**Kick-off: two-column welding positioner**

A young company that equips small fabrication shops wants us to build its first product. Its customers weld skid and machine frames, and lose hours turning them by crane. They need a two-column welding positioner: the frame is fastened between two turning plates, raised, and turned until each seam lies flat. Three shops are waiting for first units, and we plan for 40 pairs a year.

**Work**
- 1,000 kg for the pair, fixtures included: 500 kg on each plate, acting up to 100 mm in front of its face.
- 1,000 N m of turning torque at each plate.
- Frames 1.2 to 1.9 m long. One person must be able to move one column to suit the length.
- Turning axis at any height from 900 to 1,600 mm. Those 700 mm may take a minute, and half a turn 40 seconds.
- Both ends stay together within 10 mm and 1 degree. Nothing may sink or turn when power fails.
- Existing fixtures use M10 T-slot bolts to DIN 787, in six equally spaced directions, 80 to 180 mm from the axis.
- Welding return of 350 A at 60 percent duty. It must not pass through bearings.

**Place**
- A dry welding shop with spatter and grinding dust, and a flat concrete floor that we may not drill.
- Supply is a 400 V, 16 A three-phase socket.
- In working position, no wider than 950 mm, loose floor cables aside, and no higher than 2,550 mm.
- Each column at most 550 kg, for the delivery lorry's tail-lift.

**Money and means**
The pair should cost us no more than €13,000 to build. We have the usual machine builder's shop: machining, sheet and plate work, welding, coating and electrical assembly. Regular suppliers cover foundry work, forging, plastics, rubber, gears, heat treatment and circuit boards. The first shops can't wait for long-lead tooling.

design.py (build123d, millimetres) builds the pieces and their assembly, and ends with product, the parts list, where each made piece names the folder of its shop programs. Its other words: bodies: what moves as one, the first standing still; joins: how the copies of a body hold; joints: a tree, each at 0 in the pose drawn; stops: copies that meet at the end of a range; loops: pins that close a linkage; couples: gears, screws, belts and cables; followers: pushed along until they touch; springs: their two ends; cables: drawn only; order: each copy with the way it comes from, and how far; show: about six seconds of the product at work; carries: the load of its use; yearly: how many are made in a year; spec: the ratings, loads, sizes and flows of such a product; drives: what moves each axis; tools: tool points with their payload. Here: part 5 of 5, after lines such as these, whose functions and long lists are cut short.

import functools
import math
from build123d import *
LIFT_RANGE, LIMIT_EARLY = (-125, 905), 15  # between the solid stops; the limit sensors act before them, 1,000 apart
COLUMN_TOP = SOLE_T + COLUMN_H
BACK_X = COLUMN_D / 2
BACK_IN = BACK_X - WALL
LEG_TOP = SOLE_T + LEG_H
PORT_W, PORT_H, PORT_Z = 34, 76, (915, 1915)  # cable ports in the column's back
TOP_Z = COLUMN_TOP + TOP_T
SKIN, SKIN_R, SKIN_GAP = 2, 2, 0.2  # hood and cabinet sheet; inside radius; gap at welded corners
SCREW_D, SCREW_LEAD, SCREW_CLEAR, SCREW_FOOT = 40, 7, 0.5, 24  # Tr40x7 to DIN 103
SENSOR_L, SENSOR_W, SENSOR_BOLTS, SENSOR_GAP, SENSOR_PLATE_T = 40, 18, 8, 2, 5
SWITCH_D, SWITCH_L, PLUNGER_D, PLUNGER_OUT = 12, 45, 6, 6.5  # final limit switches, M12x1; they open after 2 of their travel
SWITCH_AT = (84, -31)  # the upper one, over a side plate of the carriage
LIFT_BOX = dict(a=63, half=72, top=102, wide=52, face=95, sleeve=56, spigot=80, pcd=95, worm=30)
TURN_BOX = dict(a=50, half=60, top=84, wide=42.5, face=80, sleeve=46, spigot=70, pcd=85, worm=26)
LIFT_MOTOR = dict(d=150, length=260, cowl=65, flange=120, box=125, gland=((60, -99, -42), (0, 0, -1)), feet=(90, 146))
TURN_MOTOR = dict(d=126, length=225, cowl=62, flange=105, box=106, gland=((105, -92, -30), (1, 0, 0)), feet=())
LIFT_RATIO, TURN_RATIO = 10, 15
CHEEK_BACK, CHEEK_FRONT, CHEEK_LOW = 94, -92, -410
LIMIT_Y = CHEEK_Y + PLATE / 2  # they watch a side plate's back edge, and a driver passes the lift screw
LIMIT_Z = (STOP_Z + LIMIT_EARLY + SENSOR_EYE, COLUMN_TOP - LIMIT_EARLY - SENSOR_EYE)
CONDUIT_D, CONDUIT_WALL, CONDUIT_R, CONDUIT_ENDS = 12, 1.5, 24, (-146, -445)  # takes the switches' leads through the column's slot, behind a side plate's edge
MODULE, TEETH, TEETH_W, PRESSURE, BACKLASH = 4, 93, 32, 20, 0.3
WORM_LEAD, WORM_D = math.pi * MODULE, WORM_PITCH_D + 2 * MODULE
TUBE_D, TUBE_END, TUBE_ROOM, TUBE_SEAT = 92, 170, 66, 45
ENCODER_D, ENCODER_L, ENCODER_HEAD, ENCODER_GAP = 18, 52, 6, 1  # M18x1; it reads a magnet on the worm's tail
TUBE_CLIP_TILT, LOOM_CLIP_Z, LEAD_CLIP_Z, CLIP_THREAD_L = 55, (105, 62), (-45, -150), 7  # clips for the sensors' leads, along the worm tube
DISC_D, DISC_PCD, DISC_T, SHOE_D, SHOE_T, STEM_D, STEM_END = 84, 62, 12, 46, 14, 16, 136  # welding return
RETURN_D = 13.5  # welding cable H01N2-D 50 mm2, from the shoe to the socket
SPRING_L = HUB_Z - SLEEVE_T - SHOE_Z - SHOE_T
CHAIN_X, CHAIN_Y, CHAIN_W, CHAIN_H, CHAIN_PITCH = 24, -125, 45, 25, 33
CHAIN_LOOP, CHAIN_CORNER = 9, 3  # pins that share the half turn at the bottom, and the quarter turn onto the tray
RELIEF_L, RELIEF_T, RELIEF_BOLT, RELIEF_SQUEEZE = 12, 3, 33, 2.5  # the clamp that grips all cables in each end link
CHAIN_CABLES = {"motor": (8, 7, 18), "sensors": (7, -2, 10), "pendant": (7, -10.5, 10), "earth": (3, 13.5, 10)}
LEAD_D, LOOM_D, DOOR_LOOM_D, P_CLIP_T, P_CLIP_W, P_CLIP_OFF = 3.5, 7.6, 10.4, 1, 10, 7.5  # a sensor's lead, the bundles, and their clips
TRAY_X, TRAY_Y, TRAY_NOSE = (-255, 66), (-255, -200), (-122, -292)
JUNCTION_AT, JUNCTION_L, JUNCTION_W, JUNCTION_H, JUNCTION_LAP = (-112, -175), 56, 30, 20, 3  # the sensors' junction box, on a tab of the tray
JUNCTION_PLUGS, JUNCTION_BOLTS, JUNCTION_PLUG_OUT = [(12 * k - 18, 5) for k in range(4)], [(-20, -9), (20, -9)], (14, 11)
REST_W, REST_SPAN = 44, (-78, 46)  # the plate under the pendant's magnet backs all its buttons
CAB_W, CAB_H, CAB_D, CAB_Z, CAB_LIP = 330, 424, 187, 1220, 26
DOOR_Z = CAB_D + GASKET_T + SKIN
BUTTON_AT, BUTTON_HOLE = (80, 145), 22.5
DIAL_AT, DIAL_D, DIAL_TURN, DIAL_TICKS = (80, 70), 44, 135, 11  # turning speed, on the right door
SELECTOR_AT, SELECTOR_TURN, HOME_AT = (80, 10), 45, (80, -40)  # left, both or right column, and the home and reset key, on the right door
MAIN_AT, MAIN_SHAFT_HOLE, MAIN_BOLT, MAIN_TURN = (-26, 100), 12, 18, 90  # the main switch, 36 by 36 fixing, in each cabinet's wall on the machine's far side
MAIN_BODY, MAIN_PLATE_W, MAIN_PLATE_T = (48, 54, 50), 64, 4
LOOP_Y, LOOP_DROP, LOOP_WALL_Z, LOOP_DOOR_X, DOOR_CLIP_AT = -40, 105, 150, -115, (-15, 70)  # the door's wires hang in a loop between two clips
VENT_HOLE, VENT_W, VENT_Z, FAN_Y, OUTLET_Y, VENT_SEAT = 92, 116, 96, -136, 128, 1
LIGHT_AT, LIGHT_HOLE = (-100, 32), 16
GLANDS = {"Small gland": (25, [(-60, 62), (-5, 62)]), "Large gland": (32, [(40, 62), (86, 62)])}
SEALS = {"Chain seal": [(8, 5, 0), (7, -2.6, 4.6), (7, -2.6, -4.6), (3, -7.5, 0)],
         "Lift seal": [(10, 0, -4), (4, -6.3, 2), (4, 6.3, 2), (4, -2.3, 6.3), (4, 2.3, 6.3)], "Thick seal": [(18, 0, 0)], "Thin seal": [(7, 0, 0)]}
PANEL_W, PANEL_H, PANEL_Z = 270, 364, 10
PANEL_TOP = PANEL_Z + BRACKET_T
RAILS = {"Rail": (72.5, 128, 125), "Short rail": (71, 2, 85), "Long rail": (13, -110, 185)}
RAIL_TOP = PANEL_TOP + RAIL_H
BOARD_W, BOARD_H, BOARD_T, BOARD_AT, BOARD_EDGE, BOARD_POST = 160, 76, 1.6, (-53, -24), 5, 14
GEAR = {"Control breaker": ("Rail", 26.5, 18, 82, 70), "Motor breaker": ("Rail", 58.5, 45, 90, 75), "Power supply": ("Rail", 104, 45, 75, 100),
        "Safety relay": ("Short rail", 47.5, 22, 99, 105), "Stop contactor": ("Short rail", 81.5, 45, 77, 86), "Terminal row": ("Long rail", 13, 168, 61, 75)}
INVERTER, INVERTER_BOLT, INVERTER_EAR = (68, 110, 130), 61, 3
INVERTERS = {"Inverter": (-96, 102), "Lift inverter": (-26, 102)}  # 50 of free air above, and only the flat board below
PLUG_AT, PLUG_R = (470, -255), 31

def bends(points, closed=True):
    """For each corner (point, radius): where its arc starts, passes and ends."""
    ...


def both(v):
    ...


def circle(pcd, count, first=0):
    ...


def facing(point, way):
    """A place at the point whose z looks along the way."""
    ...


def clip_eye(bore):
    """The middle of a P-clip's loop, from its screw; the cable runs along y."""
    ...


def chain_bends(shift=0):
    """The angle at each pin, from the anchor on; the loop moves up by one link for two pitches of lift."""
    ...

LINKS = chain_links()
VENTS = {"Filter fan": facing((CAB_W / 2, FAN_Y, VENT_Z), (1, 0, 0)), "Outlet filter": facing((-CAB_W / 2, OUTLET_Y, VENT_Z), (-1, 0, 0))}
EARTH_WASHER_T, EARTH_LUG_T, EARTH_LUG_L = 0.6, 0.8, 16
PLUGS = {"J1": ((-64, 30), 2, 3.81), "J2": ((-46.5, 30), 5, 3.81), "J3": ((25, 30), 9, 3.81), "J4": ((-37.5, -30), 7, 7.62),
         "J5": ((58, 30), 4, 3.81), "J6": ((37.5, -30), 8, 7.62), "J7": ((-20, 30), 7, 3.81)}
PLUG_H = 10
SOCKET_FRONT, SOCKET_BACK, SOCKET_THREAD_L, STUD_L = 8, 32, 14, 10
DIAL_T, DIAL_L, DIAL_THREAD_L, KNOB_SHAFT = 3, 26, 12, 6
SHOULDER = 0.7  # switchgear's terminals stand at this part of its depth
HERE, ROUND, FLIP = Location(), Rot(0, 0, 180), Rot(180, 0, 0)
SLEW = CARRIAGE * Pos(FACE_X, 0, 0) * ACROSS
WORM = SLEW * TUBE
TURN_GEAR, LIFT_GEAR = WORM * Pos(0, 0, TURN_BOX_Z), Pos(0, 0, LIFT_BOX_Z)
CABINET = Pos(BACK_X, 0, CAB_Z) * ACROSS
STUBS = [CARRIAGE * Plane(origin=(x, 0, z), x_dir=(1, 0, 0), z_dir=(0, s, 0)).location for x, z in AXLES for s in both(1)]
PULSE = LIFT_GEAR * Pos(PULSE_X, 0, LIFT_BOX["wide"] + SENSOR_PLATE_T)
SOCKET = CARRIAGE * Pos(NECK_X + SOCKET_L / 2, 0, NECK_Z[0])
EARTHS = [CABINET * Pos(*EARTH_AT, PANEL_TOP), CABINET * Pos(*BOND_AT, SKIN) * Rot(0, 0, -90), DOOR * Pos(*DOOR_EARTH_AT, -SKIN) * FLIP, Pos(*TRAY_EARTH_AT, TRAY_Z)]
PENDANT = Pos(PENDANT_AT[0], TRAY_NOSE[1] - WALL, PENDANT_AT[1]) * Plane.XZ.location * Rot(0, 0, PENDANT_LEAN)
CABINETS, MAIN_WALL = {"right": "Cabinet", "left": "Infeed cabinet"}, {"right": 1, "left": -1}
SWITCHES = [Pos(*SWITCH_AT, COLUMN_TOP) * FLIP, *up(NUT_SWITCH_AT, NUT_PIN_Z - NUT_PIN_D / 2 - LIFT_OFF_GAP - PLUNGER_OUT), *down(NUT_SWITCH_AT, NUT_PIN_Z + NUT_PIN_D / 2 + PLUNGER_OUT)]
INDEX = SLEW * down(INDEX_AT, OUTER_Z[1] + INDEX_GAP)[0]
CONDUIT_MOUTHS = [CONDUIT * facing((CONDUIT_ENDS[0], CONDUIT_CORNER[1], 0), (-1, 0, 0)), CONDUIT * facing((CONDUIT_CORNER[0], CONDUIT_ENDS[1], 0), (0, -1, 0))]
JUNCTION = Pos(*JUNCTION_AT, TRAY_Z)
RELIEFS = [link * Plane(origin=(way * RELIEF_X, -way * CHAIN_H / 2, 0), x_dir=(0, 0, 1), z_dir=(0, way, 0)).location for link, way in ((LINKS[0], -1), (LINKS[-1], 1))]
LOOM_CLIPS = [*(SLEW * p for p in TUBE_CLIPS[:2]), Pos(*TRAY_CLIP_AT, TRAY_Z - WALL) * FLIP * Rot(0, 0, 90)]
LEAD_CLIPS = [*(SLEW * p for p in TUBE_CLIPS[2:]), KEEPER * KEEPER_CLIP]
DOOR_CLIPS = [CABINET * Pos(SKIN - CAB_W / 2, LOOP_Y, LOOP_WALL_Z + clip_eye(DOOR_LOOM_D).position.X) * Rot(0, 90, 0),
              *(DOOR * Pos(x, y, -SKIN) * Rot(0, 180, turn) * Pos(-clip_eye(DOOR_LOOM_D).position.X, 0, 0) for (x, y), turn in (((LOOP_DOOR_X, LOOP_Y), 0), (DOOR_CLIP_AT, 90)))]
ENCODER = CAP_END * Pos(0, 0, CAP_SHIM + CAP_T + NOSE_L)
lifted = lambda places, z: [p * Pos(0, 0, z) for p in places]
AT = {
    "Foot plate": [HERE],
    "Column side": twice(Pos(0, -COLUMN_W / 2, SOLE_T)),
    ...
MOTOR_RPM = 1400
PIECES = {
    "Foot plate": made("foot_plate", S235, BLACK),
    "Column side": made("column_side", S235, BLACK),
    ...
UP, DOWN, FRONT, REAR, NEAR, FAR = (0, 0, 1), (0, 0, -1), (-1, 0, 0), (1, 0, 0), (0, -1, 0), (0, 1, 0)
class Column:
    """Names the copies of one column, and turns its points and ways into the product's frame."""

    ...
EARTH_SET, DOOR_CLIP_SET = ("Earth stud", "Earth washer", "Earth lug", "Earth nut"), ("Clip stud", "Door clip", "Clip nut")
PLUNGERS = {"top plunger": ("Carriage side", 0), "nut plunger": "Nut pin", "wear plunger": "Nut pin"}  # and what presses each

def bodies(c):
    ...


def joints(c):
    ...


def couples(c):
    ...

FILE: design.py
def joins(c):
    """MAG fillet welds, but for the drawn-arc studs; the legs are stitch-welded to their soles and the conduit to its plate, and the ledges spot-welded to the hood.

    The foot plate's wings are welded to the cross channels along both edges, and butt-welded to the soles from below, ground flush.

    The column is welded round a gauge bar that holds both guide bars straight and parallel.

    Screws without a lock washer or lock nut are set with thread locker, which also seals the through threads of the slewing drive.
    """
    each = lambda a, b, how: [[x, y, how] for x in c.copies(a) for y in c.copies(b)]
    cabinet = CABINETS[c.side]
    pairs = lambda a, b, how: [[x, y, how] for x, y in zip(c.copies(a), c.copies(b))]
    out = [
        *pairs("Guide bar", "Column side", "weld"), *each("Column side", "Foot plate", "weld"), *each("Column back", "Column side", "weld"), *each("Stop block", "Column back", "weld"),
        *pairs("Head lug", "Column side", "weld"), *pairs("Cross channel", "Column side", "weld"), *pairs("Leg", "Sole", "weld"), *pairs("Leg", "Cross channel", "weld"),
        *each("Cross channel", "Foot plate", "weld"), *each("Sole", "Foot plate", "weld"), *each("Conduit", ("Carriage side", 0), "weld"),
        *each(("Clip stud", 0), cabinet, "weld"), *each(("Clip stud", 1, 2), "Door", "weld"),
        *(j for k in (0, 1) for other in ("Column side", "Cross channel") for j in each(("Gusset", 2 * k, 2 * k + 1), (other, k), "weld")),
        *each("Chain anchor", ("Column side", 0), "weld"), *each("Cable clip", "Column back", "weld"), *each("Lock catch", cabinet, "weld"),
        *(j for k, name in enumerate(("Panel", "Column back", "Door", "Chain tray")) for j in each(("Earth stud", k), name, "weld")),
        *(j for name in ("Carriage tie", "Mount plate", "Load plate", "Socket plate") for j in each(name, "Carriage side", "weld")), *each("Pendant rest", "Chain tray", "weld"), *each("Hood ledge", "Hood", "weld"),
        *(j for name in ("Cabinet roof", "Cabinet floor", "Cabinet hinge") for j in each(name, cabinet, "weld")), *each("Door hinge", "Door", "weld"), *pairs("Hinge pin", "Cabinet hinge", "press"), *each("Door gasket", "Door", "glue"),
        *each("Foot bearing outer", "Foot housing", "press"), *pairs("Top dowel", "Head lug", "press"),
        *each("Head bearing inner", "Lift screw", "press"), *each(("Taper cone", 1, 2), "Worm", "press"),
        *pairs("Roller bush", "Guide roller", "press"), *each("Drum seal", "Slew housing", "press"), *each("Worm seal", "Drive flange", "press"),
        *each("Mount dowel", "Slew housing", "press"), *each("Face dowel", "Output flange", "press"), *each("Shoe pin", "Contact shoe", "press"), *each("Contact sleeve", "Slew housing", "glue"),
        *each("Panel post", cabinet, "press"), *each("Board post", "Panel", "press"), *each("Nut pin", ("Lift nut", 1), "press"), *each("Conduit bush", "Conduit", "press"),
        # Switchgear, filters and edge trim snap on by spring clips of their own
        *(j for name, (rail, *_) in GEAR.items() for j in each(name, rail, "clamp")), *(j for name in (*VENTS, "Edge trim") for j in each(name, cabinet, "clamp")),
        *(j for k, rail in enumerate(RAILS) for j in each(("End clamp", 2 * k, 2 * k + 1), rail, "clamp")),
        *each("Pendant", "Pendant rest", "magnet"), *each("Load ring", ("Lift nut", 0), "rests"),
        *(j for name in ("Jack arm", "Jack rib", "Jack fork") for j in each(name, "Column back", "weld")), *each("Jack rib", "Jack arm", "weld"),
    ]
    return out

def order(c):
    put, group = c.put, c.group
    sides = list(enumerate((NEAR, FAR)))
    gear = lambda kind: [f"{kind} {part}" for part in ("gear case", "gear plug", "gear wheel", "motor", "rotor")]
    earth = lambda k, way, first=0, **more: [put(way, 20, (name, k), **more) for name in EARTH_SET[first:]]
    inward = lambda v: tuple(-a for a in v)
    along = lambda *moves: {"path": [c.way(move) for move in moves]}
    clip = lambda name, k: [put(Plane(AT[name][k]).z_dir, 20, copy) for copy in ((name, k), ("Clip screw", k + len(LOOM_CLIPS) * (name == "Lead clip")))]
    wall = MAIN_WALL[c.side]
    frame = [
        *(group(f"channel {k + 1}", [("Column side", k)], put(inward(way), 80, ("Guide bar", k))) for k, way in sides),
        *(group(f"leg {k + 1}", [("Sole", k)], put(UP, 100, ("Leg", k))) for k, _ in sides),
        put(None, 0, "Foot plate") if c.side == "right" else put(UP, 50, "Foot plate"),
        *(put(way, 150, f"@channel {k + 1}") for k, way in sides),
        group("back", ["Column back"], put(FRONT, 60, "Stop block", "Cable clip"), put(REAR, 20, ("Earth stud", 1))), put(REAR, 70, "@back"),
        *(step for k, way in sides for step in (put(way, 80, ("Head lug", k)), put(way, 220, ("Cross channel", k)), put(way, 150, f"@leg {k + 1}"), put(way, 350, ("Gusset", 2 * k, 2 * k + 1)))),
        put(NEAR, 60, "Chain anchor"), put(REAR, 120, "Jack fork"), put(REAR, 140, "Jack arm"), put(REAR, 140, "Jack rib"),
        put(FRONT, 100, "Leg roller"), put(NEAR, 150, ("Leg axle", 0)), put(FAR, 150, ("Leg axle", 1)),
        *(put(Plane(p).y_dir, 25, ("Leg clip", k)) for k, p in enumerate(AT["Leg clip"])),
        put(REAR, 30, "Grommet"), put(FRONT, 260, "Limit sensor"), put(FRONT, 260, ("Sensor screw", 0, 1, 2, 3)),
        group("foot bearing", ["Foot housing"], put(UP, 30, "Foot bearing outer", "Foot bearing inner")),
        # The column lies on trestles: the foot bearing goes in through the slot, and its screws from below.
        put(UP, 10, "@foot bearing", path=[c.way((0, 0, 10)), c.way((-200, 0, 0))]), put(FRONT, 80, ("Strip holder", 0)), put(DOWN, 30, "Foot screw"),
    ]
    slew = group(
        "slewing drive", ["Slew housing"],
        put(REAR, 30, "Mount dowel"), *(put(Plane(p).z_dir, 20, ("Grease nipple", k)) for k, p in enumerate(AT["Grease nipple"])),
        put(FRONT, 80, "Inner ring", "Outer ring"), put(FRONT, 100, "Inner screw"),
        put(NEAR, 350, "Worm", lead=WORM_LEAD, at=c.point(WORM)),
        put(NEAR, 150, ("Taper cup", 1), ("Taper cone", 1)), put(FAR, 50, ("Taper cup", 2), ("Taper cone", 2)), put(FAR, 30, "Encoder magnet"),
        put(FAR, 50, "Cap shim"), put(FAR, 50, "Worm cap"), put(FAR, 40, "Cap screw"), put(FAR, 60, "Encoder"),
        group("sealed flange", ["Drive flange"], put(NEAR, 30, "Worm seal")), put(NEAR, 130, "@sealed flange"), put(NEAR, 130, "Flange screw"),
        put(REAR, 60, ("Shaft key", 1)), group("turn drive", gear("Turn"), put(FAR, 20, "Torque plate"), put(FAR, 30, "Plate screw")), put(NEAR, 120, "@turn drive"),
        put(FAR, 400, "Gearbox screw"), put(NEAR, 20, ("End washer", 0)), put(NEAR, 20, ("Lock washer", 0)), put(NEAR, 40, "End screw"),
        put(FRONT, 100, "Contact sleeve"), put(FRONT, 80, "Contact spring"), group("shoe", ["Contact shoe"], put(REAR, 20, "Shoe pin")), put(FRONT, 120, "@shoe"),
        put(REAR, 30, "Cable lug"), put(REAR, 30, ("Lock washer", 7)), put(REAR, 40, "Lug screw"), put(FRONT, 30, "Drum seal"),
        group("flange", ["Output flange"], put(REAR, 30, "Contact disc"), put(REAR, 40, "Disc screw"), put(FRONT, 30, "Face dowel")),
        put(FRONT, 50, "@flange"), put(FRONT, 60, "Outer screw"), put(FRONT, 40, "Faceplate"), put(FRONT, 50, "Face screw"),
        *(step for name in ("Loom clip", "Lead clip") for k in (0, 1) for step in clip(name, k)))
    carriage = group(
        "carriage", ["Mount plate"],
        put(REAR, 50, "Carriage side"), put(REAR, 40, "Carriage tie"), put(DOWN, 40, "Load plate", "Socket plate"), put(NEAR, 30, "Conduit"),
        put(FRONT, 30, ("Conduit bush", 0)), put(DOWN, 30, ("Conduit bush", 1)), put(DOWN, 40, "Nut key"), put(UP, 650, "Key screw"),
        put(DOWN, 60, "Socket bush", "Return socket"), put(UP, 450, "Socket nut"), slew, put(FRONT, 80, "@slewing drive"), put(REAR, 300, "Mount screw"),
        put(REAR, 80, "Index sensor"), put(REAR, 40, ("Switch nut", 3)), put(FAR, 160, "Roller axle"),
        *(group(f"roller {k + 1}", [("Guide roller", k)], put(NEAR, 40, ("Roller bush", k))) for k in range(len(STUBS))),
        *(step for k, way in sides for step in (put(way, 60, ("Thrust washer", k, k + 2)), put(way, 60, f"@roller {k + 1}"), put(way, 60, f"@roller {k + 3}"), put(way, 20, ("End washer", k + 1, k + 3)),
                                                put(way, 20, ("Lock washer", k + 1, k + 3)), put(way, 30, ("Axle screw", k, k + 2)), put(way, 60, ("Pad shim", k, k + 2)),
                                                put(way, 60, ("Slide pad", k, k + 2)), *(put(way, 60, (name, 2 * k, 2 * k + 1, 2 * k + 4, 2 * k + 5)) for name in ("Pad sleeve", "Pad screw")))),
        *(group(word, [("Lift nut", k)], put(Plane(AT["Nut nipple"][k]).z_dir, 20, ("Nut nipple", k)), *[put(Plane(AT["Nut pin"][0]).z_dir, 20, "Nut pin")] * k) for k, word in enumerate(("load nut", "safety nut"))),
        put(DOWN, 180, "Load ring"), put(DOWN, 180, "Screw wiper"), put(DOWN, 180, "@load nut"), put(DOWN, 100, "@safety nut"),
        group("keeper", ["Nut keeper"], put(DOWN, 60, ("Final switch", 1), ("Switch plunger", 1)), put(UP, 40, ("Switch nut", 1), **along((0, 0, 40), (-40, 0, 0))),
              put(UP, 40, ("Final switch", 2), ("Switch plunger", 2)), put(UP, 40, ("Switch nut", 2)), *clip("Lead clip", 2)),
        put(NEAR, 30, "@keeper", **along((0, -30, 0), (0, 0, -120))), put(DOWN, 20, ("Lock washer", 5, 6)), put(DOWN, 40, "Keeper screw"),
        group("tray", ["Chain tray"], put(NEAR, 30, "Pendant rest"), *earth(3, UP), put(UP, 20, "Junction box"), put(UP, 50, "Junction screw"), *clip("Loom clip", 2)),
        put(NEAR, 30, "Tray nut"), put(DOWN, 70, "@tray"), put(DOWN, 40, "Tray screw"))
    head = [
        carriage, put(UP, 1700, "@carriage"), put(UP, 2050, "Lift screw"), put(UP, 2050, "Cover strip"),
        put(UP, 200, "Head bearing outer", "Head bearing inner"), put(UP, 200, "Bearing spacer"),
        group("top", ["Top plate"], put(DOWN, 30, ("Strip holder", 1)), put(UP, 40, "Holder screw"), put(UP, 40, ("Final switch", 0), ("Switch plunger", 0)), put(UP, 40, ("Switch nut", 0))),
        put(UP, 250, "@top"), put(UP, 200, "Top screw", "Top dowel"),
        put(FRONT, 800, "Strip washer"), put(FRONT, 800, "Strip screw"),
        put(UP, 200, "Head housing"), put(UP, 200, "Housing screw"), put(UP, 200, ("Taper cup", 0), ("Taper cone", 0)), put(UP, 200, "Bearing shield"), put(UP, 200, "Bearing nut"), put(REAR, 130, ("Shaft key", 0)),
        group("lift drive", gear("Lift"), put(DOWN, 30, "Gearbox bridge"), put(DOWN, 60, ("Bracket screw", 4, 5, 6, 7))),
        put(UP, 180, "@lift drive"), put(UP, 200, ("Bracket screw", 0, 1, 2, 3)), put(UP, 40, "Sensor plate"), put(UP, 40, ("Bracket screw", 8, 9)),
        put(UP, 40, "Pulse wheel"), put(UP, 20, "Pulse washer"), put(UP, 50, "Pulse screw"), put(UP, 40, "Pulse sensor"), put(UP, 40, ("Sensor screw", 4, 5)),
        group("hood", ["Hood"], put(DOWN, 60, "Hood ledge")), put(UP, 280, "@hood"), put(NEAR, 30, ("Hood screw", 0, 1, 2)), put(FAR, 30, ("Hood screw", 3, 4, 5)), put(FRONT, 30, ("Hood screw", 6, 7, 8, 9)),
        *(step for k, way in sides for step in (put(way, 100, ("Cable hook", k)), put(way, 100, ("Hook screw", 2 * k, 2 * k + 1)))),
    ]
    electrics = [
        group("box", [CABINETS[c.side]], put(UP, 40, "Cabinet roof"), put(DOWN, 40, "Cabinet floor"), put(NEAR, 30, "Cabinet hinge"), put(FRONT, 20, "Panel post"),
              put(FRONT, 10, "Lock catch", path=[c.way((-10, 0, 0)), c.way((0, -60, 0)), c.way((60, 0, 0))]), put(FAR, 30, ("Clip stud", 0), **along((0, 30, 0), (60, 0, 0)))),
        put(REAR, 60, "@box"), put(REAR, 200, "Cabinet screw"), *earth(1, REAR, 1, path=[c.way((30, 0, 0)), c.way((180, 0, 50))]),
        put(DOWN, 30, *GLANDS, *SEALS), put(UP, 12, *(f"{name} nut" for name in GLANDS), path=[c.way((0, 0, 25)), c.way((150, 0, 10))]),
        group("panel", ["Panel"], put(FRONT, 20, "Board post"), put(REAR, 20, ("Earth stud", 0)), put(REAR, 20, *RAILS), put(REAR, 20, "Rail screw"),
              put(FAR, 280, ("End clamp", 0, 2, 4)), *(put(FAR, 280, name) for name in GEAR), put(FAR, 120, ("End clamp", 1, 3, 5)), *earth(0, REAR, 1),
              put(REAR, 150, *INVERTERS), put(REAR, 150, "Inverter screw"), put(REAR, 150, "Control board"), put(REAR, 150, "Board screw")),
        put(REAR, 200, "@panel"), put(REAR, 200, "Panel screw"), put(FAR, 60, "Filter fan", "Filter fan mat", "Filter fan gasket"), put(NEAR, 30, "Outlet filter", "Outlet filter mat", "Outlet filter gasket"),
        put(UP, 30, "Light base", "Green lens", "Amber lens", "Red lens", "Blanking plug"), put(DOWN, 12, "Light nut", path=[c.way((0, 0, -12)), c.way((110, 0, 0)), c.way((0, 0, -30)), c.way((70, 0, 0))]),
        put(REAR, 36, "Main switch", **along((36, 0, 0), (0, -30 * wall, 0), (100, 0, 0))), put((0, wall, 0), 40, "Main plate", "Main handle"), put((0, wall, 0), 40, "Main screw"),
        *(put(FAR, 30, (name, 0), **along((0, 30, 0), (60, 0, 0))) for name in DOOR_CLIP_SET[1:]), put(FAR, 15, "Edge trim", **along((0, 15, 0), (30, 0, 0))),
        group("door leaf", ["Door"], put(NEAR, 30, "Door hinge"), put(FRONT, 20, ("Clip stud", 1, 2)), *earth(2, FRONT), *(put(FRONT, 20, (name, 1, 2)) for name in DOOR_CLIP_SET[1:]),
              put(FRONT, 30, "Door gasket"), put(REAR, 30, "Stop button"), put(FRONT, 30, "Stop contacts"),
              put(REAR, 40, "Speed dial", "Speed knob", "Selector", "Selector knob", "Home key", "Door plug"), put(FRONT, 40, "Dial nut")),
        put(REAR, 70, "@door leaf"), put(UP, 70, "Hinge pin"), put(REAR, 30, "Door lock", turn={"at": c.point(AT["Door lock"][0]), "axis": c.way(REAR), "angle": 90}),
        put(NEAR, 30, "Chain head"), put(NEAR, 30, ("Chain screw", 0, 1)), put(FAR, 9, ("Chain nut", 0, 1), path=[c.way((0, 9, 0)), c.way((0, 0, 40))]),
        # The chain comes with its links snapped together, and is hung between its ends
        *(put(None, 0, ("Chain link", k)) | {"in_place": "threaded"} for k in range(len(LINKS) - 1)),
        put(None, 0, "Chain tail") | {"in_place": "threaded"}, put(UP, 39, ("Chain screw", 2, 3), path=[c.way((0, 0, 39)), c.way((110, 0, 0))]), put(DOWN, 20, ("Chain nut", 2, 3)),
        put(NEAR, 40, ("Relief saddle", 0), ("Relief insert", 0)), put(NEAR, 50, ("Chain screw", 4, 5)), put(FAR, 10, ("Chain nut", 4, 5), **along((0, 10, 0), (0, 0, 40))),
        put(FAR, 13, ("Relief saddle", 1), ("Relief insert", 1), **along((0, 13, 0), (130, 0, 0))), put(DOWN, 20, ("Chain screw", 6, 7)), put(UP, 12, ("Chain nut", 6, 7), **along((0, 0, 12), (0, -120, 0))),
        put(NEAR, 60, "Pendant", "Pendant key", "Pendant stop"),
        put(REAR, 200, "Jack ram", "Jack pump", "Jack tiller", "Jack wheels", "Jack tyre"), put(UP, 50, "Ram screw"),
        put(REAR, 60, "Fork cap", path=[c.way((15, 0, 0)), c.way((200, 0, -4))]), put(REAR, 120, "Fork screw"), put(UP, 80, "Mains plug"),
    ]
    return [step for step in frame + head + electrics if step.get("put", True)]


BEND = 3.4  # cable diameters of radius


def run(c, body, d, corners, frame=HERE):
    """A cable's points on one body: straight from corner (x, y, z[, radius]) to corner, with an arc at each."""
    body = body if body == "frame" else c.name(body)
    corners, out = [(*p, BEND * d) for p in corners], []
    points = [(frame * Pos(*p[:3])).position for p in corners]
    for k, (start, middle, end) in enumerate(bends([(p, corner[3]) for p, corner in zip(points, corners)], closed=False)):
        before, after = (points[max(k, 1)] - points[max(k, 1) - 1]).normalized(), (points[min(k + 1, len(points) - 1)] - points[min(k, len(points) - 2)]).normalized()
        for p, way in [(start, before)] if middle is None else [(start, before), (middle, (before + after).normalized()), (end, after)]:
            out.append([body, c.point(p), c.way(way)])
    return out


def cable(d, *runs, finish="black rubber"):
    return {"d": d, "finish": finish, "through": [point for points in runs for point in points]}


GLAND_X = BACK_X + GLANDS["Small gland"][1][0][1]
CHAIN_GLAND_Y, LIFT_GLAND_Y, LINK_GLAND_Y, MAINS_GLAND_Y = (y for _, places in GLANDS.values() for y, _ in places)
ROW_Y, ROW_W, ROW_H, ROW_D = GEAR["Terminal row"][1:]
TERMINAL_Z, SHEATH_Z = CAB_Z + RAILS["Long rail"][1] - ROW_H / 2, CAB_Z - CAB_H / 2 + 20  # the terminals' underside, and where the sheaths end
POLE_PITCH, WIRE_D, DOOR_LEAD_D = ROW_W / 32, 3, 5
FIRST_POLE = {"pendant": 0, "motor": 3, "earth": 6, "sensors": 7, "lift": (10, 13, 16, 14, 15), "link": 19, "mains": 27}  # of each cable, along the row
DUCT_X = (CHEEK_BACK + BACK_IN) / 2 + 1
BARREL, GREEN_YELLOW, BLUE = Pos(0, EARTH_LUG_L, EARTH_WASHER_T + 2.3), "#9cb82a plastic", "#1f3f9c plastic"


def to_pole(x, y, pole):
    """A wire's corners from a gland up to a pole of the terminal row."""
    under = (BACK_X + RAIL_TOP + SHOULDER * ROW_D - 6, ROW_Y - ROW_W / 2 + (pole + 0.5) * POLE_PITCH)
    return [(x, y, SHEATH_Z + 12), (*under, TERMINAL_Z - 12), (*under, TERMINAL_Z)]


def entering(d, x, y, pole):
    """A cable's last corners: a thin lead runs on to its pole, a thicker one is unsheathed just inside its gland."""
    return to_pole(x, y, pole) if d < 5 else [(x, y, SHEATH_Z)]


def cores(c, d, x, y, pole):
    """Those of an unsheathed cable, fanned out to neighbouring poles. The mains cables have five; the others' are drawn as three"""
    wire, starts = WIRE_D if d >= 10 else 2, sorted(circle(d / 2, 5 if d > 10 else 3), key=lambda p: p[1]) * (d >= 5)
    return [cable(wire, run(c, "frame", wire, [(x + dx, y + dy, SHEATH_Z), *to_pole(x + dx, y + dy, pole + k)]), finish="black plastic") for k, (dx, dy) in enumerate(starts)]


def column_cables(c):
    """From the head and the limit sensors down behind the carriage, and out to the cabinet."""
    low, high = PORT_Z
    gland = (LIFT_GEAR * Pos(LIFT_BOX["face"], LIFT_BOX["a"], 0) * facing(*LIFT_MOTOR["gland"]) * Pos(0, 0, 18)).position
    pulse, (motor, first, second, third, fourth) = (PULSE * Pos(-SENSOR_L / 2, 0, SENSOR_W / 2)).position, (LIFT_GLAND_Y + dy for *_, dy in SEALS["Lift seal"])
    routes = [
        [gland, (gland.X, gland.Y, high + 125), (gland.X, motor, high + 65), (DUCT_X, motor, high - 5), (DUCT_X, motor, low - 15)],
        [pulse, (pulse.X - 20, 0, pulse.Z), (pulse.X - 20, -90, pulse.Z), (gland.X, -90, pulse.Z), (gland.X, -75, TOP_Z), (gland.X, first, high + 62), (DUCT_X + 3, first, high + 5), (DUCT_X + 3, first, low)],
        [(DUCT_X - 3, LIMIT_Y, LIMIT_Z[1] - SENSOR_L / 2), (DUCT_X - 3, LIMIT_Y, high - 50), (DUCT_X - 3, second, high - 130), (DUCT_X - 3, second, low - 6)],
        [(DUCT_X, LIMIT_Y, LIMIT_Z[0] + SENSOR_L / 2), (DUCT_X, LIMIT_Y, LIMIT_Z[0] + 60), (DUCT_X, third, LIMIT_Z[0] + 160), (DUCT_X, third, low - 26)],
        [(*SWITCH_AT, COLUMN_TOP + SWITCH_L), (*SWITCH_AT, TOP_Z + 41), (138, fourth, TOP_Z + 41), (138, fourth, high + 50), (DUCT_X + 3, fourth + 6, high + 10), (DUCT_X + 3, fourth + 6, low + 12)],
    ]
    if c.side == "left":  # a loop of spare length
        routes[1] += [(GLAND_X + 75, first, low), (GLAND_X + 60, first, low + 45)]
    out = []
    for (d, dx, dy), corners, pole in zip(SEALS["Lift seal"], routes, FIRST_POLE["lift"]):
        end = (d, GLAND_X + dx, LIFT_GLAND_Y + dy, pole)
        out += [cable(d, run(c, "frame", d, [*corners, (*end[1:3], corners[-1][2]), *entering(*end)])), *cores(c, *end)]
    return out


def carriage_cables(c):
    """From the cabinet through the drag chain and both its clamps to the rotation motor and its brake, the junction box, the pendant and the earth stud; and the welding return."""
    gland = (TURN_GEAR * Pos(TURN_BOX["face"], TURN_BOX["a"], 0) * facing(*TURN_MOTOR["gland"]) * Pos(0, 0, 18)).position
    pendant, barrel, clip = (p.position for p in (PENDANT * Pos(0, REST_SPAN[0] - 10, 0), EARTHS[3] * BARREL, LOOM_CLIPS[2] * clip_eye(LOOM_D)))
    out = []
    for (name, (d, across, high)), (_, dx, dy) in zip(CHAIN_CABLES.items(), SEALS["Chain seal"]):
        if name == "pendant" and c.side == "left":
            continue
        head, tail = ((relief * Pos(across, -RELIEF_L / 2, high)).position for relief in RELIEFS)
        onward = {
            "motor": [(tail.X, gland.Y, tail.Z, 3 * d), gland],
            "sensors": [(tail.X, JUNCTION_AT[1], tail.Z), (JUNCTION_AT[0] + JUNCTION_L / 2, JUNCTION_AT[1], tail.Z)],
            # The pendant's lead ends in a spiral that pulls out to 3 m; it is drawn straight
            "pendant": [(tail.X, clip.Y, tail.Z), (-25, clip.Y, tail.Z), (-63, clip.Y, clip.Z), (pendant.X, clip.Y, clip.Z), (pendant.X, TRAY_Y[0], pendant.Z), pendant],
            "earth": [(tail.X, barrel.Y + 13, tail.Z), (barrel.X, barrel.Y + 13, barrel.Z), barrel]}[name]
        end, over = (d, GLAND_X + dx, CHAIN_GLAND_Y + dy, FIRST_POLE[name]), head.Z + 50 - across / 2
        fixed = run(c, "frame", d, [*entering(*end)[::-1], (*end[1:3], 912), (BACK_X + 5, CHAIN_Y + 5, 912), (BACK_X - 35, head.Y, over), (head.X, head.Y, over), head])
        links = [run(c, f"link {k + 1}", d, [(CHAIN_PITCH / 2, 0, across), (CHAIN_PITCH, 0, across)], link)[0] for k, link in enumerate(LINKS[:-1])]
        out += [cable(d, fixed, links, run(c, "carriage", d, [tail, *onward]), finish=GREEN_YELLOW if name == "earth" else "black rubber"), *cores(c, *end)]
    lug, socket = (SLEW * Pos(0, -38, STEM_END + 7)).position, (SOCKET * Pos(0, 0, SOCKET_BACK)).position
    return out + [cable(RETURN_D, run(c, "shoe", RETURN_D, [lug, (lug.X, 0, lug.Z - 10)]), run(c, "carriage", RETURN_D, [(socket.X, 0, socket.Z + 40), socket]))]


def sensor_leads(c):
    """From the junction box, in clips along the worm tube to the encoder and on through the conduit to the nuts' two switches; and up to the index sensor."""
    plugs = [(JUNCTION * Pos(x, y + JUNCTION_PLUG_OUT[0], JUNCTION_H + JUNCTION_PLUG_OUT[1])).position for x, y in JUNCTION_PLUGS]
    looms = [(LOOM_CLIPS[1] * clip_eye(LOOM_D) * Pos(x, 0, z)).position for x, z in circle(LOOM_D - LEAD_D, 3, 180)]
    tube, _, keeper = ((p * clip_eye(LEAD_D)).position for p in LEAD_CLIPS)
    encoder, index, lift_off, wear = (p.position for p in (ENCODER * Pos(0, 0, ENCODER_HEAD), *lifted([INDEX, *SWITCHES[1:]], -SWITCH_L)))
    mouth, foot = (p.position for p in CONDUIT_MOUTHS)
    clipped = lambda p: [(p.X, -LOOM_CLIP_Z[0] - 15, p.Z), (p.X, p.Y + 10, p.Z)]
    conduit = lambda y: [(mouth.X - 15, y, mouth.Z), (foot.X, y, mouth.Z, CONDUIT_R), (foot.X, y, foot.Z - 20)]
    routes = [
        [*clipped(looms[0]), (tube.X, tube.Y - 25, tube.Z), (tube.X, TUBE_END + 20, tube.Z), (encoder.X, encoder.Y + 14, encoder.Z - 35), (encoder.X, encoder.Y + 14, encoder.Z), encoder],
        [*clipped(looms[1]), *conduit(mouth.Y + LEAD_D / 2), (wear.X, wear.Y, foot.Z - 20), wear],
        [*clipped(looms[2]), *conduit(mouth.Y - LEAD_D / 2), (keeper.X, keeper.Y, keeper.Z + 45), (keeper.X, keeper.Y, lift_off.Z - 20), (lift_off.X, lift_off.Y, lift_off.Z - 20), lift_off],
        [(index.X + 14, index.Y, index.Z - 90), (index.X + 14, index.Y, index.Z), index],
    ]
    return [cable(LEAD_D, run(c, "carriage", LEAD_D, [plug, (plug.X, plug.Y + 13, plug.Z), *corners])) for plug, corners in zip(plugs, routes)]


LANES, RISERS = (190, 67, 30, -66), (145, 18, 18)  # where the cabinet's wires run: across between the rows, and from each of these lanes down to the next
RAIL_LANES = {"Rail": (0, 1), "Short rail": (1, 3), "Long rail": (3, 3)}  # above and below


def terminal(c, end):
    """A wire's lane and first corners, from (device, place along it, 1 above or -1 below), or from the board's (plug, poles from its middle)."""
    name, along, *side = end
    if name in PLUGS:
        ((x, y), _, pitch), z = PLUGS[name], PANEL_Z + BOARD_POST + BOARD_T + PLUG_H
        return 2, [(BOARD_AT[0] + x + along * pitch, BOARD_AT[1] + y, z + rise) for rise in (0, 30)]
    if name == "Filter fan":
        x, y, z = CAB_W / 2 - 42, FAN_Y - 38, VENT_Z + 38
        return 3, [(x, y, z), (x - 18, y, z), (x - 18, LANES[3], z - 40)]
    if name == "Main switch":
        (y, z), (_, h, w), wall = MAIN_AT, MAIN_BODY, MAIN_WALL[c.side]
        x, lanes = wall * (CAB_W / 2 - SKIN - w / 2), (1 + (wall < 0), 3)
    elif name in INVERTERS:
        (x, y), (w, h, depth), lanes = INVERTERS[name], INVERTER, (0, 2)
        z = PANEL_TOP + SHOULDER * depth - 6
    else:
        rail, x, w, h, depth = GEAR[name]
        y, z, lanes = RAILS[rail][1], RAIL_TOP + SHOULDER * depth - 6, RAIL_LANES[rail]
    lane = lanes[side[0] < 0]
    return lane, [(x + along * w / 2, level, z) for level in (y + side[0] * h / 2, LANES[lane])]


def wire_way(c, ends):
    """From terminal to terminal, along the lanes and the risers between them; over the flat board a wire runs straight."""
    (first, a), (last, b) = sorted(terminal(c, end) for end in ends)
    turns = [(RISERS[k], LANES[k + step]) for k in range(first, last) for step in (0, 1) if k < 2 or ends[0][0] not in PLUGS]
    turns = [p for p in turns if turns.count(p) == 1 and min(math.dist(p, q[-1][:2]) for q in (a, b)) > 2 * BEND * WIRE_D]
    return [*a, *((*p, (b if k else a)[-1][2]) for k, p in enumerate(turns)), *b[::-1]]


CHAIN_POLES, LIFT_POLES, LINK_POLES, MAINS_POLES = (("Terminal row", 2 * (y - ROW_Y) / ROW_W, 1) for y in (CHAIN_GLAND_Y + 15, LIFT_GLAND_Y, LINK_GLAND_Y, MAINS_GLAND_Y))
PHASES = [  # three cores each
    (MAINS_POLES, ("Main switch", 0, -1)), (("Main switch", 0, 1), ("Motor breaker", 0, 1)), (("Motor breaker", 0.5, -1), ("Stop contactor", 0.5, 1)),
    (("Stop contactor", -0.4, -1), ("Inverter", -0.7, -1)), (("Stop contactor", 0.2, -1), ("Lift inverter", -0.7, -1)), (("Inverter", -0.2, -1), CHAIN_POLES), (("Lift inverter", -0.2, -1), LIFT_POLES)]
PAIRS = [  # the control cores of each way are drawn as two
    (("Main switch", 0.5, 1), ("Control breaker", 0, 1)), (("Control breaker", 0, -1), ("Power supply", 0, -1)),
    (("Power supply", -0.4, 1), ("Safety relay", 0, 1)), (("Power supply", 0.4, 1), ("J1", 0)), (("Power supply", 0, 1), ("Filter fan", 0)),
    (("Safety relay", 0.4, 1), ("Stop contactor", -0.3, 1)), (("J4", 1), ("Stop contactor", 0.7, -1)),  # the stop contactor's coil
    (("J4", 2), LIFT_POLES), (("J4", 3), CHAIN_POLES), (LIFT_POLES, ("Lift inverter", 0.2, -1)), (CHAIN_POLES, ("Lift inverter", 0.2, -1)),  # raise and lower, each through its final switch
    *(way for name, poles in zip(INVERTERS, (CHAIN_POLES, LIFT_POLES)) for way in ((("Safety relay", 0.4, -1), (name, 0.5, -1)), ((name, 0.5, -1), poles))),  # the brakes, through the inverters' relays
    (("J2", 0), CHAIN_POLES), (("J3", -2), LIFT_POLES), (("J3", 2), CHAIN_POLES), (("J6", -2), ("Inverter", 0.8, -1)), (("J6", 2), ("Lift inverter", 0.8, -1))]


def cabinet_cables(c):
    out, signal = [], LINK_POLES if c.side == "right" else CHAIN_POLES
    onward = [(("Main switch", -0.5, 1), LINK_POLES)] * (c.side == "left")
    stops = [(("Safety relay", 0, -1), LIFT_POLES if c.side == "right" else signal)] + [(("Safety relay", 0, -1), CHAIN_POLES)] * (c.side == "right")
    in_a_row = lambda *places: [Pos(s, 0, 0.8 * s) for s in places]
    for wires, finish, links in ((in_a_row(-4, 0, 4), "black plastic", PHASES + onward), ([Pos(0, 0, -7)], BLUE, PHASES[:1] + onward), (in_a_row(-2, 2), BLUE, PAIRS + [(("J5", 0), signal), *stops])):
        out += [cable(WIRE_D, run(c, "frame", WIRE_D, wire_way(c, ends), CABINET * wire), finish=finish) for ends in links for wire in wires]
    panel, bond = ((CABINET.inverse() * p * BARREL).position for p in EARTHS[:2])
    (_, earth), (x, y, z) = terminal(c, MAINS_POLES), (MAINS_GLAND_Y - 23, TERMINAL_Z - CAB_Z, RAIL_TOP + 30)
    ways = [[*earth, (panel.X, *earth[1][1:]), (panel.X, panel.Y + 22, panel.Z), panel], [(x, y, z), (x, y - 20, z), (x, bond.Y, z - 25), (bond.X + 24, bond.Y, bond.Z), bond]]
    out += [cable(WIRE_D, run(c, "frame", WIRE_D, way, CABINET), finish=GREEN_YELLOW) for way in ways]
    if c.side == "right":
        (_, lamps), (x, z), past = terminal(c, ("J4", -2)), LIGHT_AT, -PANEL_W / 2 - 5
        out.append(cable(5, run(c, "frame", 5, [(x, CAB_H / 2 - 12, z), (x, CAB_H / 2 - 32, z), (past, CAB_H / 2 - 40, 60), (past, *lamps[1][1:]), *lamps[::-1]], CABINET)))
    return out


def door_cables(c):
    """The stop button's four cores, the earth wire and the controls' lead hang in a loop of 250 between two clips; the door, wide open, takes up 155 of it."""
    wall, door, onward = ((CABINET.inverse() * p * clip_eye(DOOR_LOOM_D)).position for p in DOOR_CLIPS)
    low, back, lug = LOOP_Y - LOOP_DROP, DOOR_Z - DIAL_L, (CABINET.inverse() * EARTHS[2] * BARREL).position
    relay, row, plug = (terminal(c, end)[1] for end in (("Safety relay", -0.4, -1), ("Terminal row", -0.9, 1), ("J7", 0)))

    def looped(d, dx, dz, before, after, **finish):
        hanging, rising = ([(p.X + dx, y, p.Z + dz) for y in (top, low)] for p, top in ((wall, before[-1][1]), (door, after[0][1])))
        middle = [(a + b) / 2 for a, b in zip(hanging[1], rising[1])]
        return cable(d, run(c, "frame", d, [*before, *hanging, middle], CABINET)[:-1], run(c, "door", d, [middle, *rising[::-1], *after], CABINET)[1:], **finish)

    apart = (DOOR_LOOM_D - DOOR_LEAD_D) / 2
    out = [looped(DOOR_LEAD_D, 0, apart, [*relay, (10, LANES[3], wall.Z + apart), (10, 22, wall.Z + apart)],
                  [(30, onward.Y, door.Z + apart), (30, BUTTON_AT[1], door.Z - 10), (BUTTON_AT[0] - 17, BUTTON_AT[1], door.Z - 10)]),
           looped(WIRE_D, (DOOR_LOOM_D - WIRE_D) / 2, 0, [*row, (-100, -8, wall.Z)], [(lug.X, lug.Y - 25, lug.Z), lug], finish=GREEN_YELLOW)]
    if c.side == "right":
        out.append(looped(DOOR_LEAD_D, 0, -apart, [plug[0], (*plug[0][:2], wall.Z - apart)], [(10, onward.Y, door.Z - apart), (45, DIAL_AT[1], back - 19), (*DIAL_AT, back - 19), (*DIAL_AT, back)]))
        # Its 24 V and signal cores run on to the selector and the home key.
        hop = lambda a, b: [(a[0], a[1] - 4, back), (a[0], a[1] - 4, back - 12), (b[0], b[1] + 4, back - 12), (b[0], b[1] + 4, back)]
        out += [cable(WIRE_D, run(c, "door", WIRE_D, hop(*ends), CABINET * Pos(s, 0, 0)), finish=BLUE) for ends in ((DIAL_AT, SELECTOR_AT), (SELECTOR_AT, HOME_AT)) for s in both(3)]
    return out


def floor_cables():
    """The mains lead with its spare length coiled behind the left column, the power link, and the shielded signal link."""
    thick, thin, x = SEALS["Thick seal"][0][0], SEALS["Thin seal"][0][0], GLAND_X
    floor, over, plug = thick / 2, LEG_TOP + thick / 2 + 1, (*PLUG_AT, PLUG_R)
    drop = lambda y, dx=0: [(x + dx, y, SHEATH_Z), (x + dx, y, 920)]
    mains = [*drop(MAINS_GLAND_Y), (180, -70, 420, 300), (175, -165, 170, 100), (270, -170, floor, 80), (675, -180, floor, 120), (675, 80, floor, 120), (410, 80, floor, 120), (410, -130, floor, 80),
             (655, -130, floor, 70), (655, 25, floor, 80), (440, 25, 14, 80), (440, -160, 38, 90), (690, -200, 30, 85), (690, 20, 46, 80), (497, -40, 30, 62), (497, -60, 157, 62), (660, -20, 157, 62), (660, -60, 36, 58),
             (385, -125, 66), (385, *plug[1:]), plug]
    power = [*drop(LINK_GLAND_Y), (158, -70, 430, 300), (140, -230, over, 80), (105, -450, over), (0, -470, floor, 80), (-865, -490, floor, 900), (-1330, -405, floor, 900), (-1560, -425, floor)]
    power_on = [(-1060, 435, floor), (-800, 450, floor, 600), (260, 465, floor, 80), (385, 450, over), (385, 270, over), (x, MAINS_GLAND_Y + 20, 700, 300), *drop(MAINS_GLAND_Y)[::-1]]
    floor, over = thin / 2, LEG_TOP + thin / 2 + 1
    signal = [*drop(CHAIN_GLAND_Y + SEALS["Chain seal"][2][2], SEALS["Chain seal"][2][1]), (251, -70, 509, 600), (318, -110, 221, 400), (372, -255, floor), (310, -280, floor), (200, -280, over), (135, -330, over), (125, -470, over), (0, -486, floor),
              (-865, -506, floor, 900), (-1330, -421, floor, 900), (-1560, -441, floor)]
    signal_on = [(-1060, 451, floor), (-800, 466, floor, 600), (270, 482, floor), (360, 440, over), (360, 280, over), (x, LINK_GLAND_Y + 30, 700, 300), *drop(LINK_GLAND_Y)[::-1]]
    ends = [(LEFT, thick, mains[0], "mains"), (LEFT, thick, power[0], "link"), (RIGHT, thick, power_on[-1], "mains"), (LEFT, thin, signal[0], "pendant"), (RIGHT, thin, signal_on[-1], "link")]
    return [cable(thick, run(LEFT, "frame", thick, mains)), cable(thick, run(LEFT, "frame", thick, power), run(RIGHT, "frame", thick, power_on)),
            cable(thin, run(LEFT, "frame", thin, signal), run(RIGHT, "frame", thin, signal_on)), *(core for c, d, at, name in ends for core in cores(c, d, *at[:2], FIRST_POLE[name]))]


RIGHT, LEFT = PAIR = Column("right"), Column("left")
LOWEST, HIGHEST = (int(end / (2 * CHAIN_PITCH)) for end in LIFT_RANGE)


def raised(shift):
    """Both lifts, with the chains' loops as they then hang."""
    turns = [now - drawn for now, drawn in zip(chain_bends(shift), chain_bends())][:-CHAIN_CORNER - 2]
    return {name: value for c in PAIR for name, value in [(c.name("lift"), 2 * shift * CHAIN_PITCH), *((c.name(f"pin {k + 1}"), a) for k, a in enumerate(turns))]}


def turned(angle):
    return {c.name("rotation"): angle for c in PAIR}


product = {
    "name": "Two-column welding positioner, 1,000 kg",
    "yearly": 40,
    "pieces": PIECES,
    "bodies": {"frame": [], **bodies(RIGHT), **bodies(LEFT)},
    "joins": [j for c in PAIR for j in joins(c)],
    "joints": [j for c in PAIR for j in joints(c)],
    "couples": [j for c in PAIR for j in couples(c)],
    "followers": [{"joint": c.name(word), "between": c.copies(("Switch plunger", k), by), "toward": -1} for c in PAIR for k, (word, by) in enumerate(PLUNGERS.items())],
    "springs": [{"copy": c.one("Contact spring"), "from": [c.name("carriage"), c.point(AT["Contact spring"][0] * Pos(0, 0, SPRING_L))], "to": [c.name("shoe"), c.point(AT["Contact spring"][0])]} for c in PAIR],
    "carries": [{"on": [c.one("Faceplate")], "newtons": 4900} for c in PAIR],
    "stops": [{"joint": c.name("lift"), "at": at, "between": c.copies(("Carriage side", 0), (stop, 0))} for c in PAIR for at, stop in zip(LIFT_RANGE, ("Stop block", "Top plate"))],

    # Lift: 5.1 N m x 10 x 0.84 on a screw of efficiency 0.3. Rotation: 3.75 N m x 15 x 0.8 x 93 x 0.3, each held to its peak by its inverter's current limit.
    "drives": [d for c in PAIR for d in (
        {"joint": c.name("lift"), "by": c.copies("Lift motor", "Lift rotor"), "rated": 10000, "peak": 20000, "speed": round(MOTOR_RPM / LIFT_RATIO * SCREW_LEAD / 60), "brake": True},
        {"joint": c.name("rotation"), "by": c.copies("Turn motor", "Turn rotor"), "rated": 1000, "peak": 1500, "speed": round(6 * MOTOR_RPM / TURN_RATIO / TEETH), "brake": True})],
    "tools": [{"on": c.one("Faceplate"), "at": c.point(SLEW * Pos(0, 0, -127)), "payload_kg": 500} for c in PAIR],
    "loops": [{"between": [c.name(f"link {len(LINKS) - 1}"), c.name("carriage")], "at": c.point(LINKS[-1]), "axis": c.way(FRONT)} for c in PAIR],
    # 400 V three-phase, 16 A: mains plug > left main switch > link cable > right main switch; the left one, padlocked, isolates both columns.
    #   In each cabinet: motor breaker > stop contactor; from there side by side the lift inverter (3 A, 4.5 A peak) > lift motor (1.9 A), and the inverter (2.3 A) > rotation motor (1.6 A).
    # 24 V, 4.2 A, from each cabinet's power supply: both brakes (1.9 A), control board, contactor coil, fan, tower light, sensors, encoder and pendant (0.9 A).
    # Brakes: safety relay > each inverter's brake relay > two cores of its motor's cable. Stop contactor's coil: safety relay > coil > the board's enable.
    # The lift inverter's raise input is wired through the final switch in the top plate; its lower input through the lift-off switch, which opens on the bottom stop or on any obstacle.
    # The carriage's junction box gathers the lift-off switch, wear switch, encoder and index sensor into one eight-core cable. An open wear switch bars raising and lights the red lamp.
    # Control board: pendant on J2; pulse, limit and index sensors, wear switch and encoder on J3; tower light, contactor, raise and lower on J4; the other column on J5;
    #   the rotation's direction, and both inverters' speed and ready lines on J6; the speed knob (0.1 to 1 rpm), the selector and the home key on J7.
    # Selector on both: the right lift runs at 50 Hz, and the left board trims its own between 47.5 and 52.5 Hz to match the counts; full load against none differs by 3 percent.
    #   The rotations are trimmed alike. Both columns stop at 5 mm or 0.3 degrees of difference, or when an inverter is not ready.
    # Selector on left or right: the pendant moves that column alone, at creep speed, to level the work or meet a fixture; a short press of the home key clears a trip and keeps that offset.
    # Home key held: each lift runs down to its lower limit sensor and each plate turns on to its index sensor, where the counts are zeroed. After a mains cut only this and single moves are free.
    # The doors' and the pendant's stop buttons lie in series through the signal link; the safety relays drop both stop contactors and all four brakes.
    # Earth: from the mains lead and the link to the terminal rows; a wire to each stud on panel, cabinet and column, door and carriage; a core to each motor.
    # Welding return: faceplate > contact disc > shoe > 50 mm2 cable > insulated socket under the carriage, past all bearings.
    "cables": [*(one for c in PAIR for one in column_cables(c) + carriage_cables(c) + sensor_leads(c) + cabinet_cables(c) + door_cables(c)), *floor_cables()],
    "order": [*order(RIGHT), *order(LEFT)],
    "show": [*({"move": raised(k), "seconds": 0.12, "steady": True} for k in [*range(-1, LOWEST, -1), *range(LOWEST, HIGHEST + 1)]),
             {"move": turned(180), "seconds": 1.3}, {"light": True, "seconds": 0.4}, {"move": turned(360), "seconds": 1.3},
             *({"move": raised(k), "seconds": 0.12, "steady": True} for k in range(HIGHEST - 1, -1, -1))],
    "spec": {"grams": 940000, "volts": 400, "watts": 2800, "loads": [{"joint": RIGHT.name("rotation"), "newton_metres": 1000}]},
}
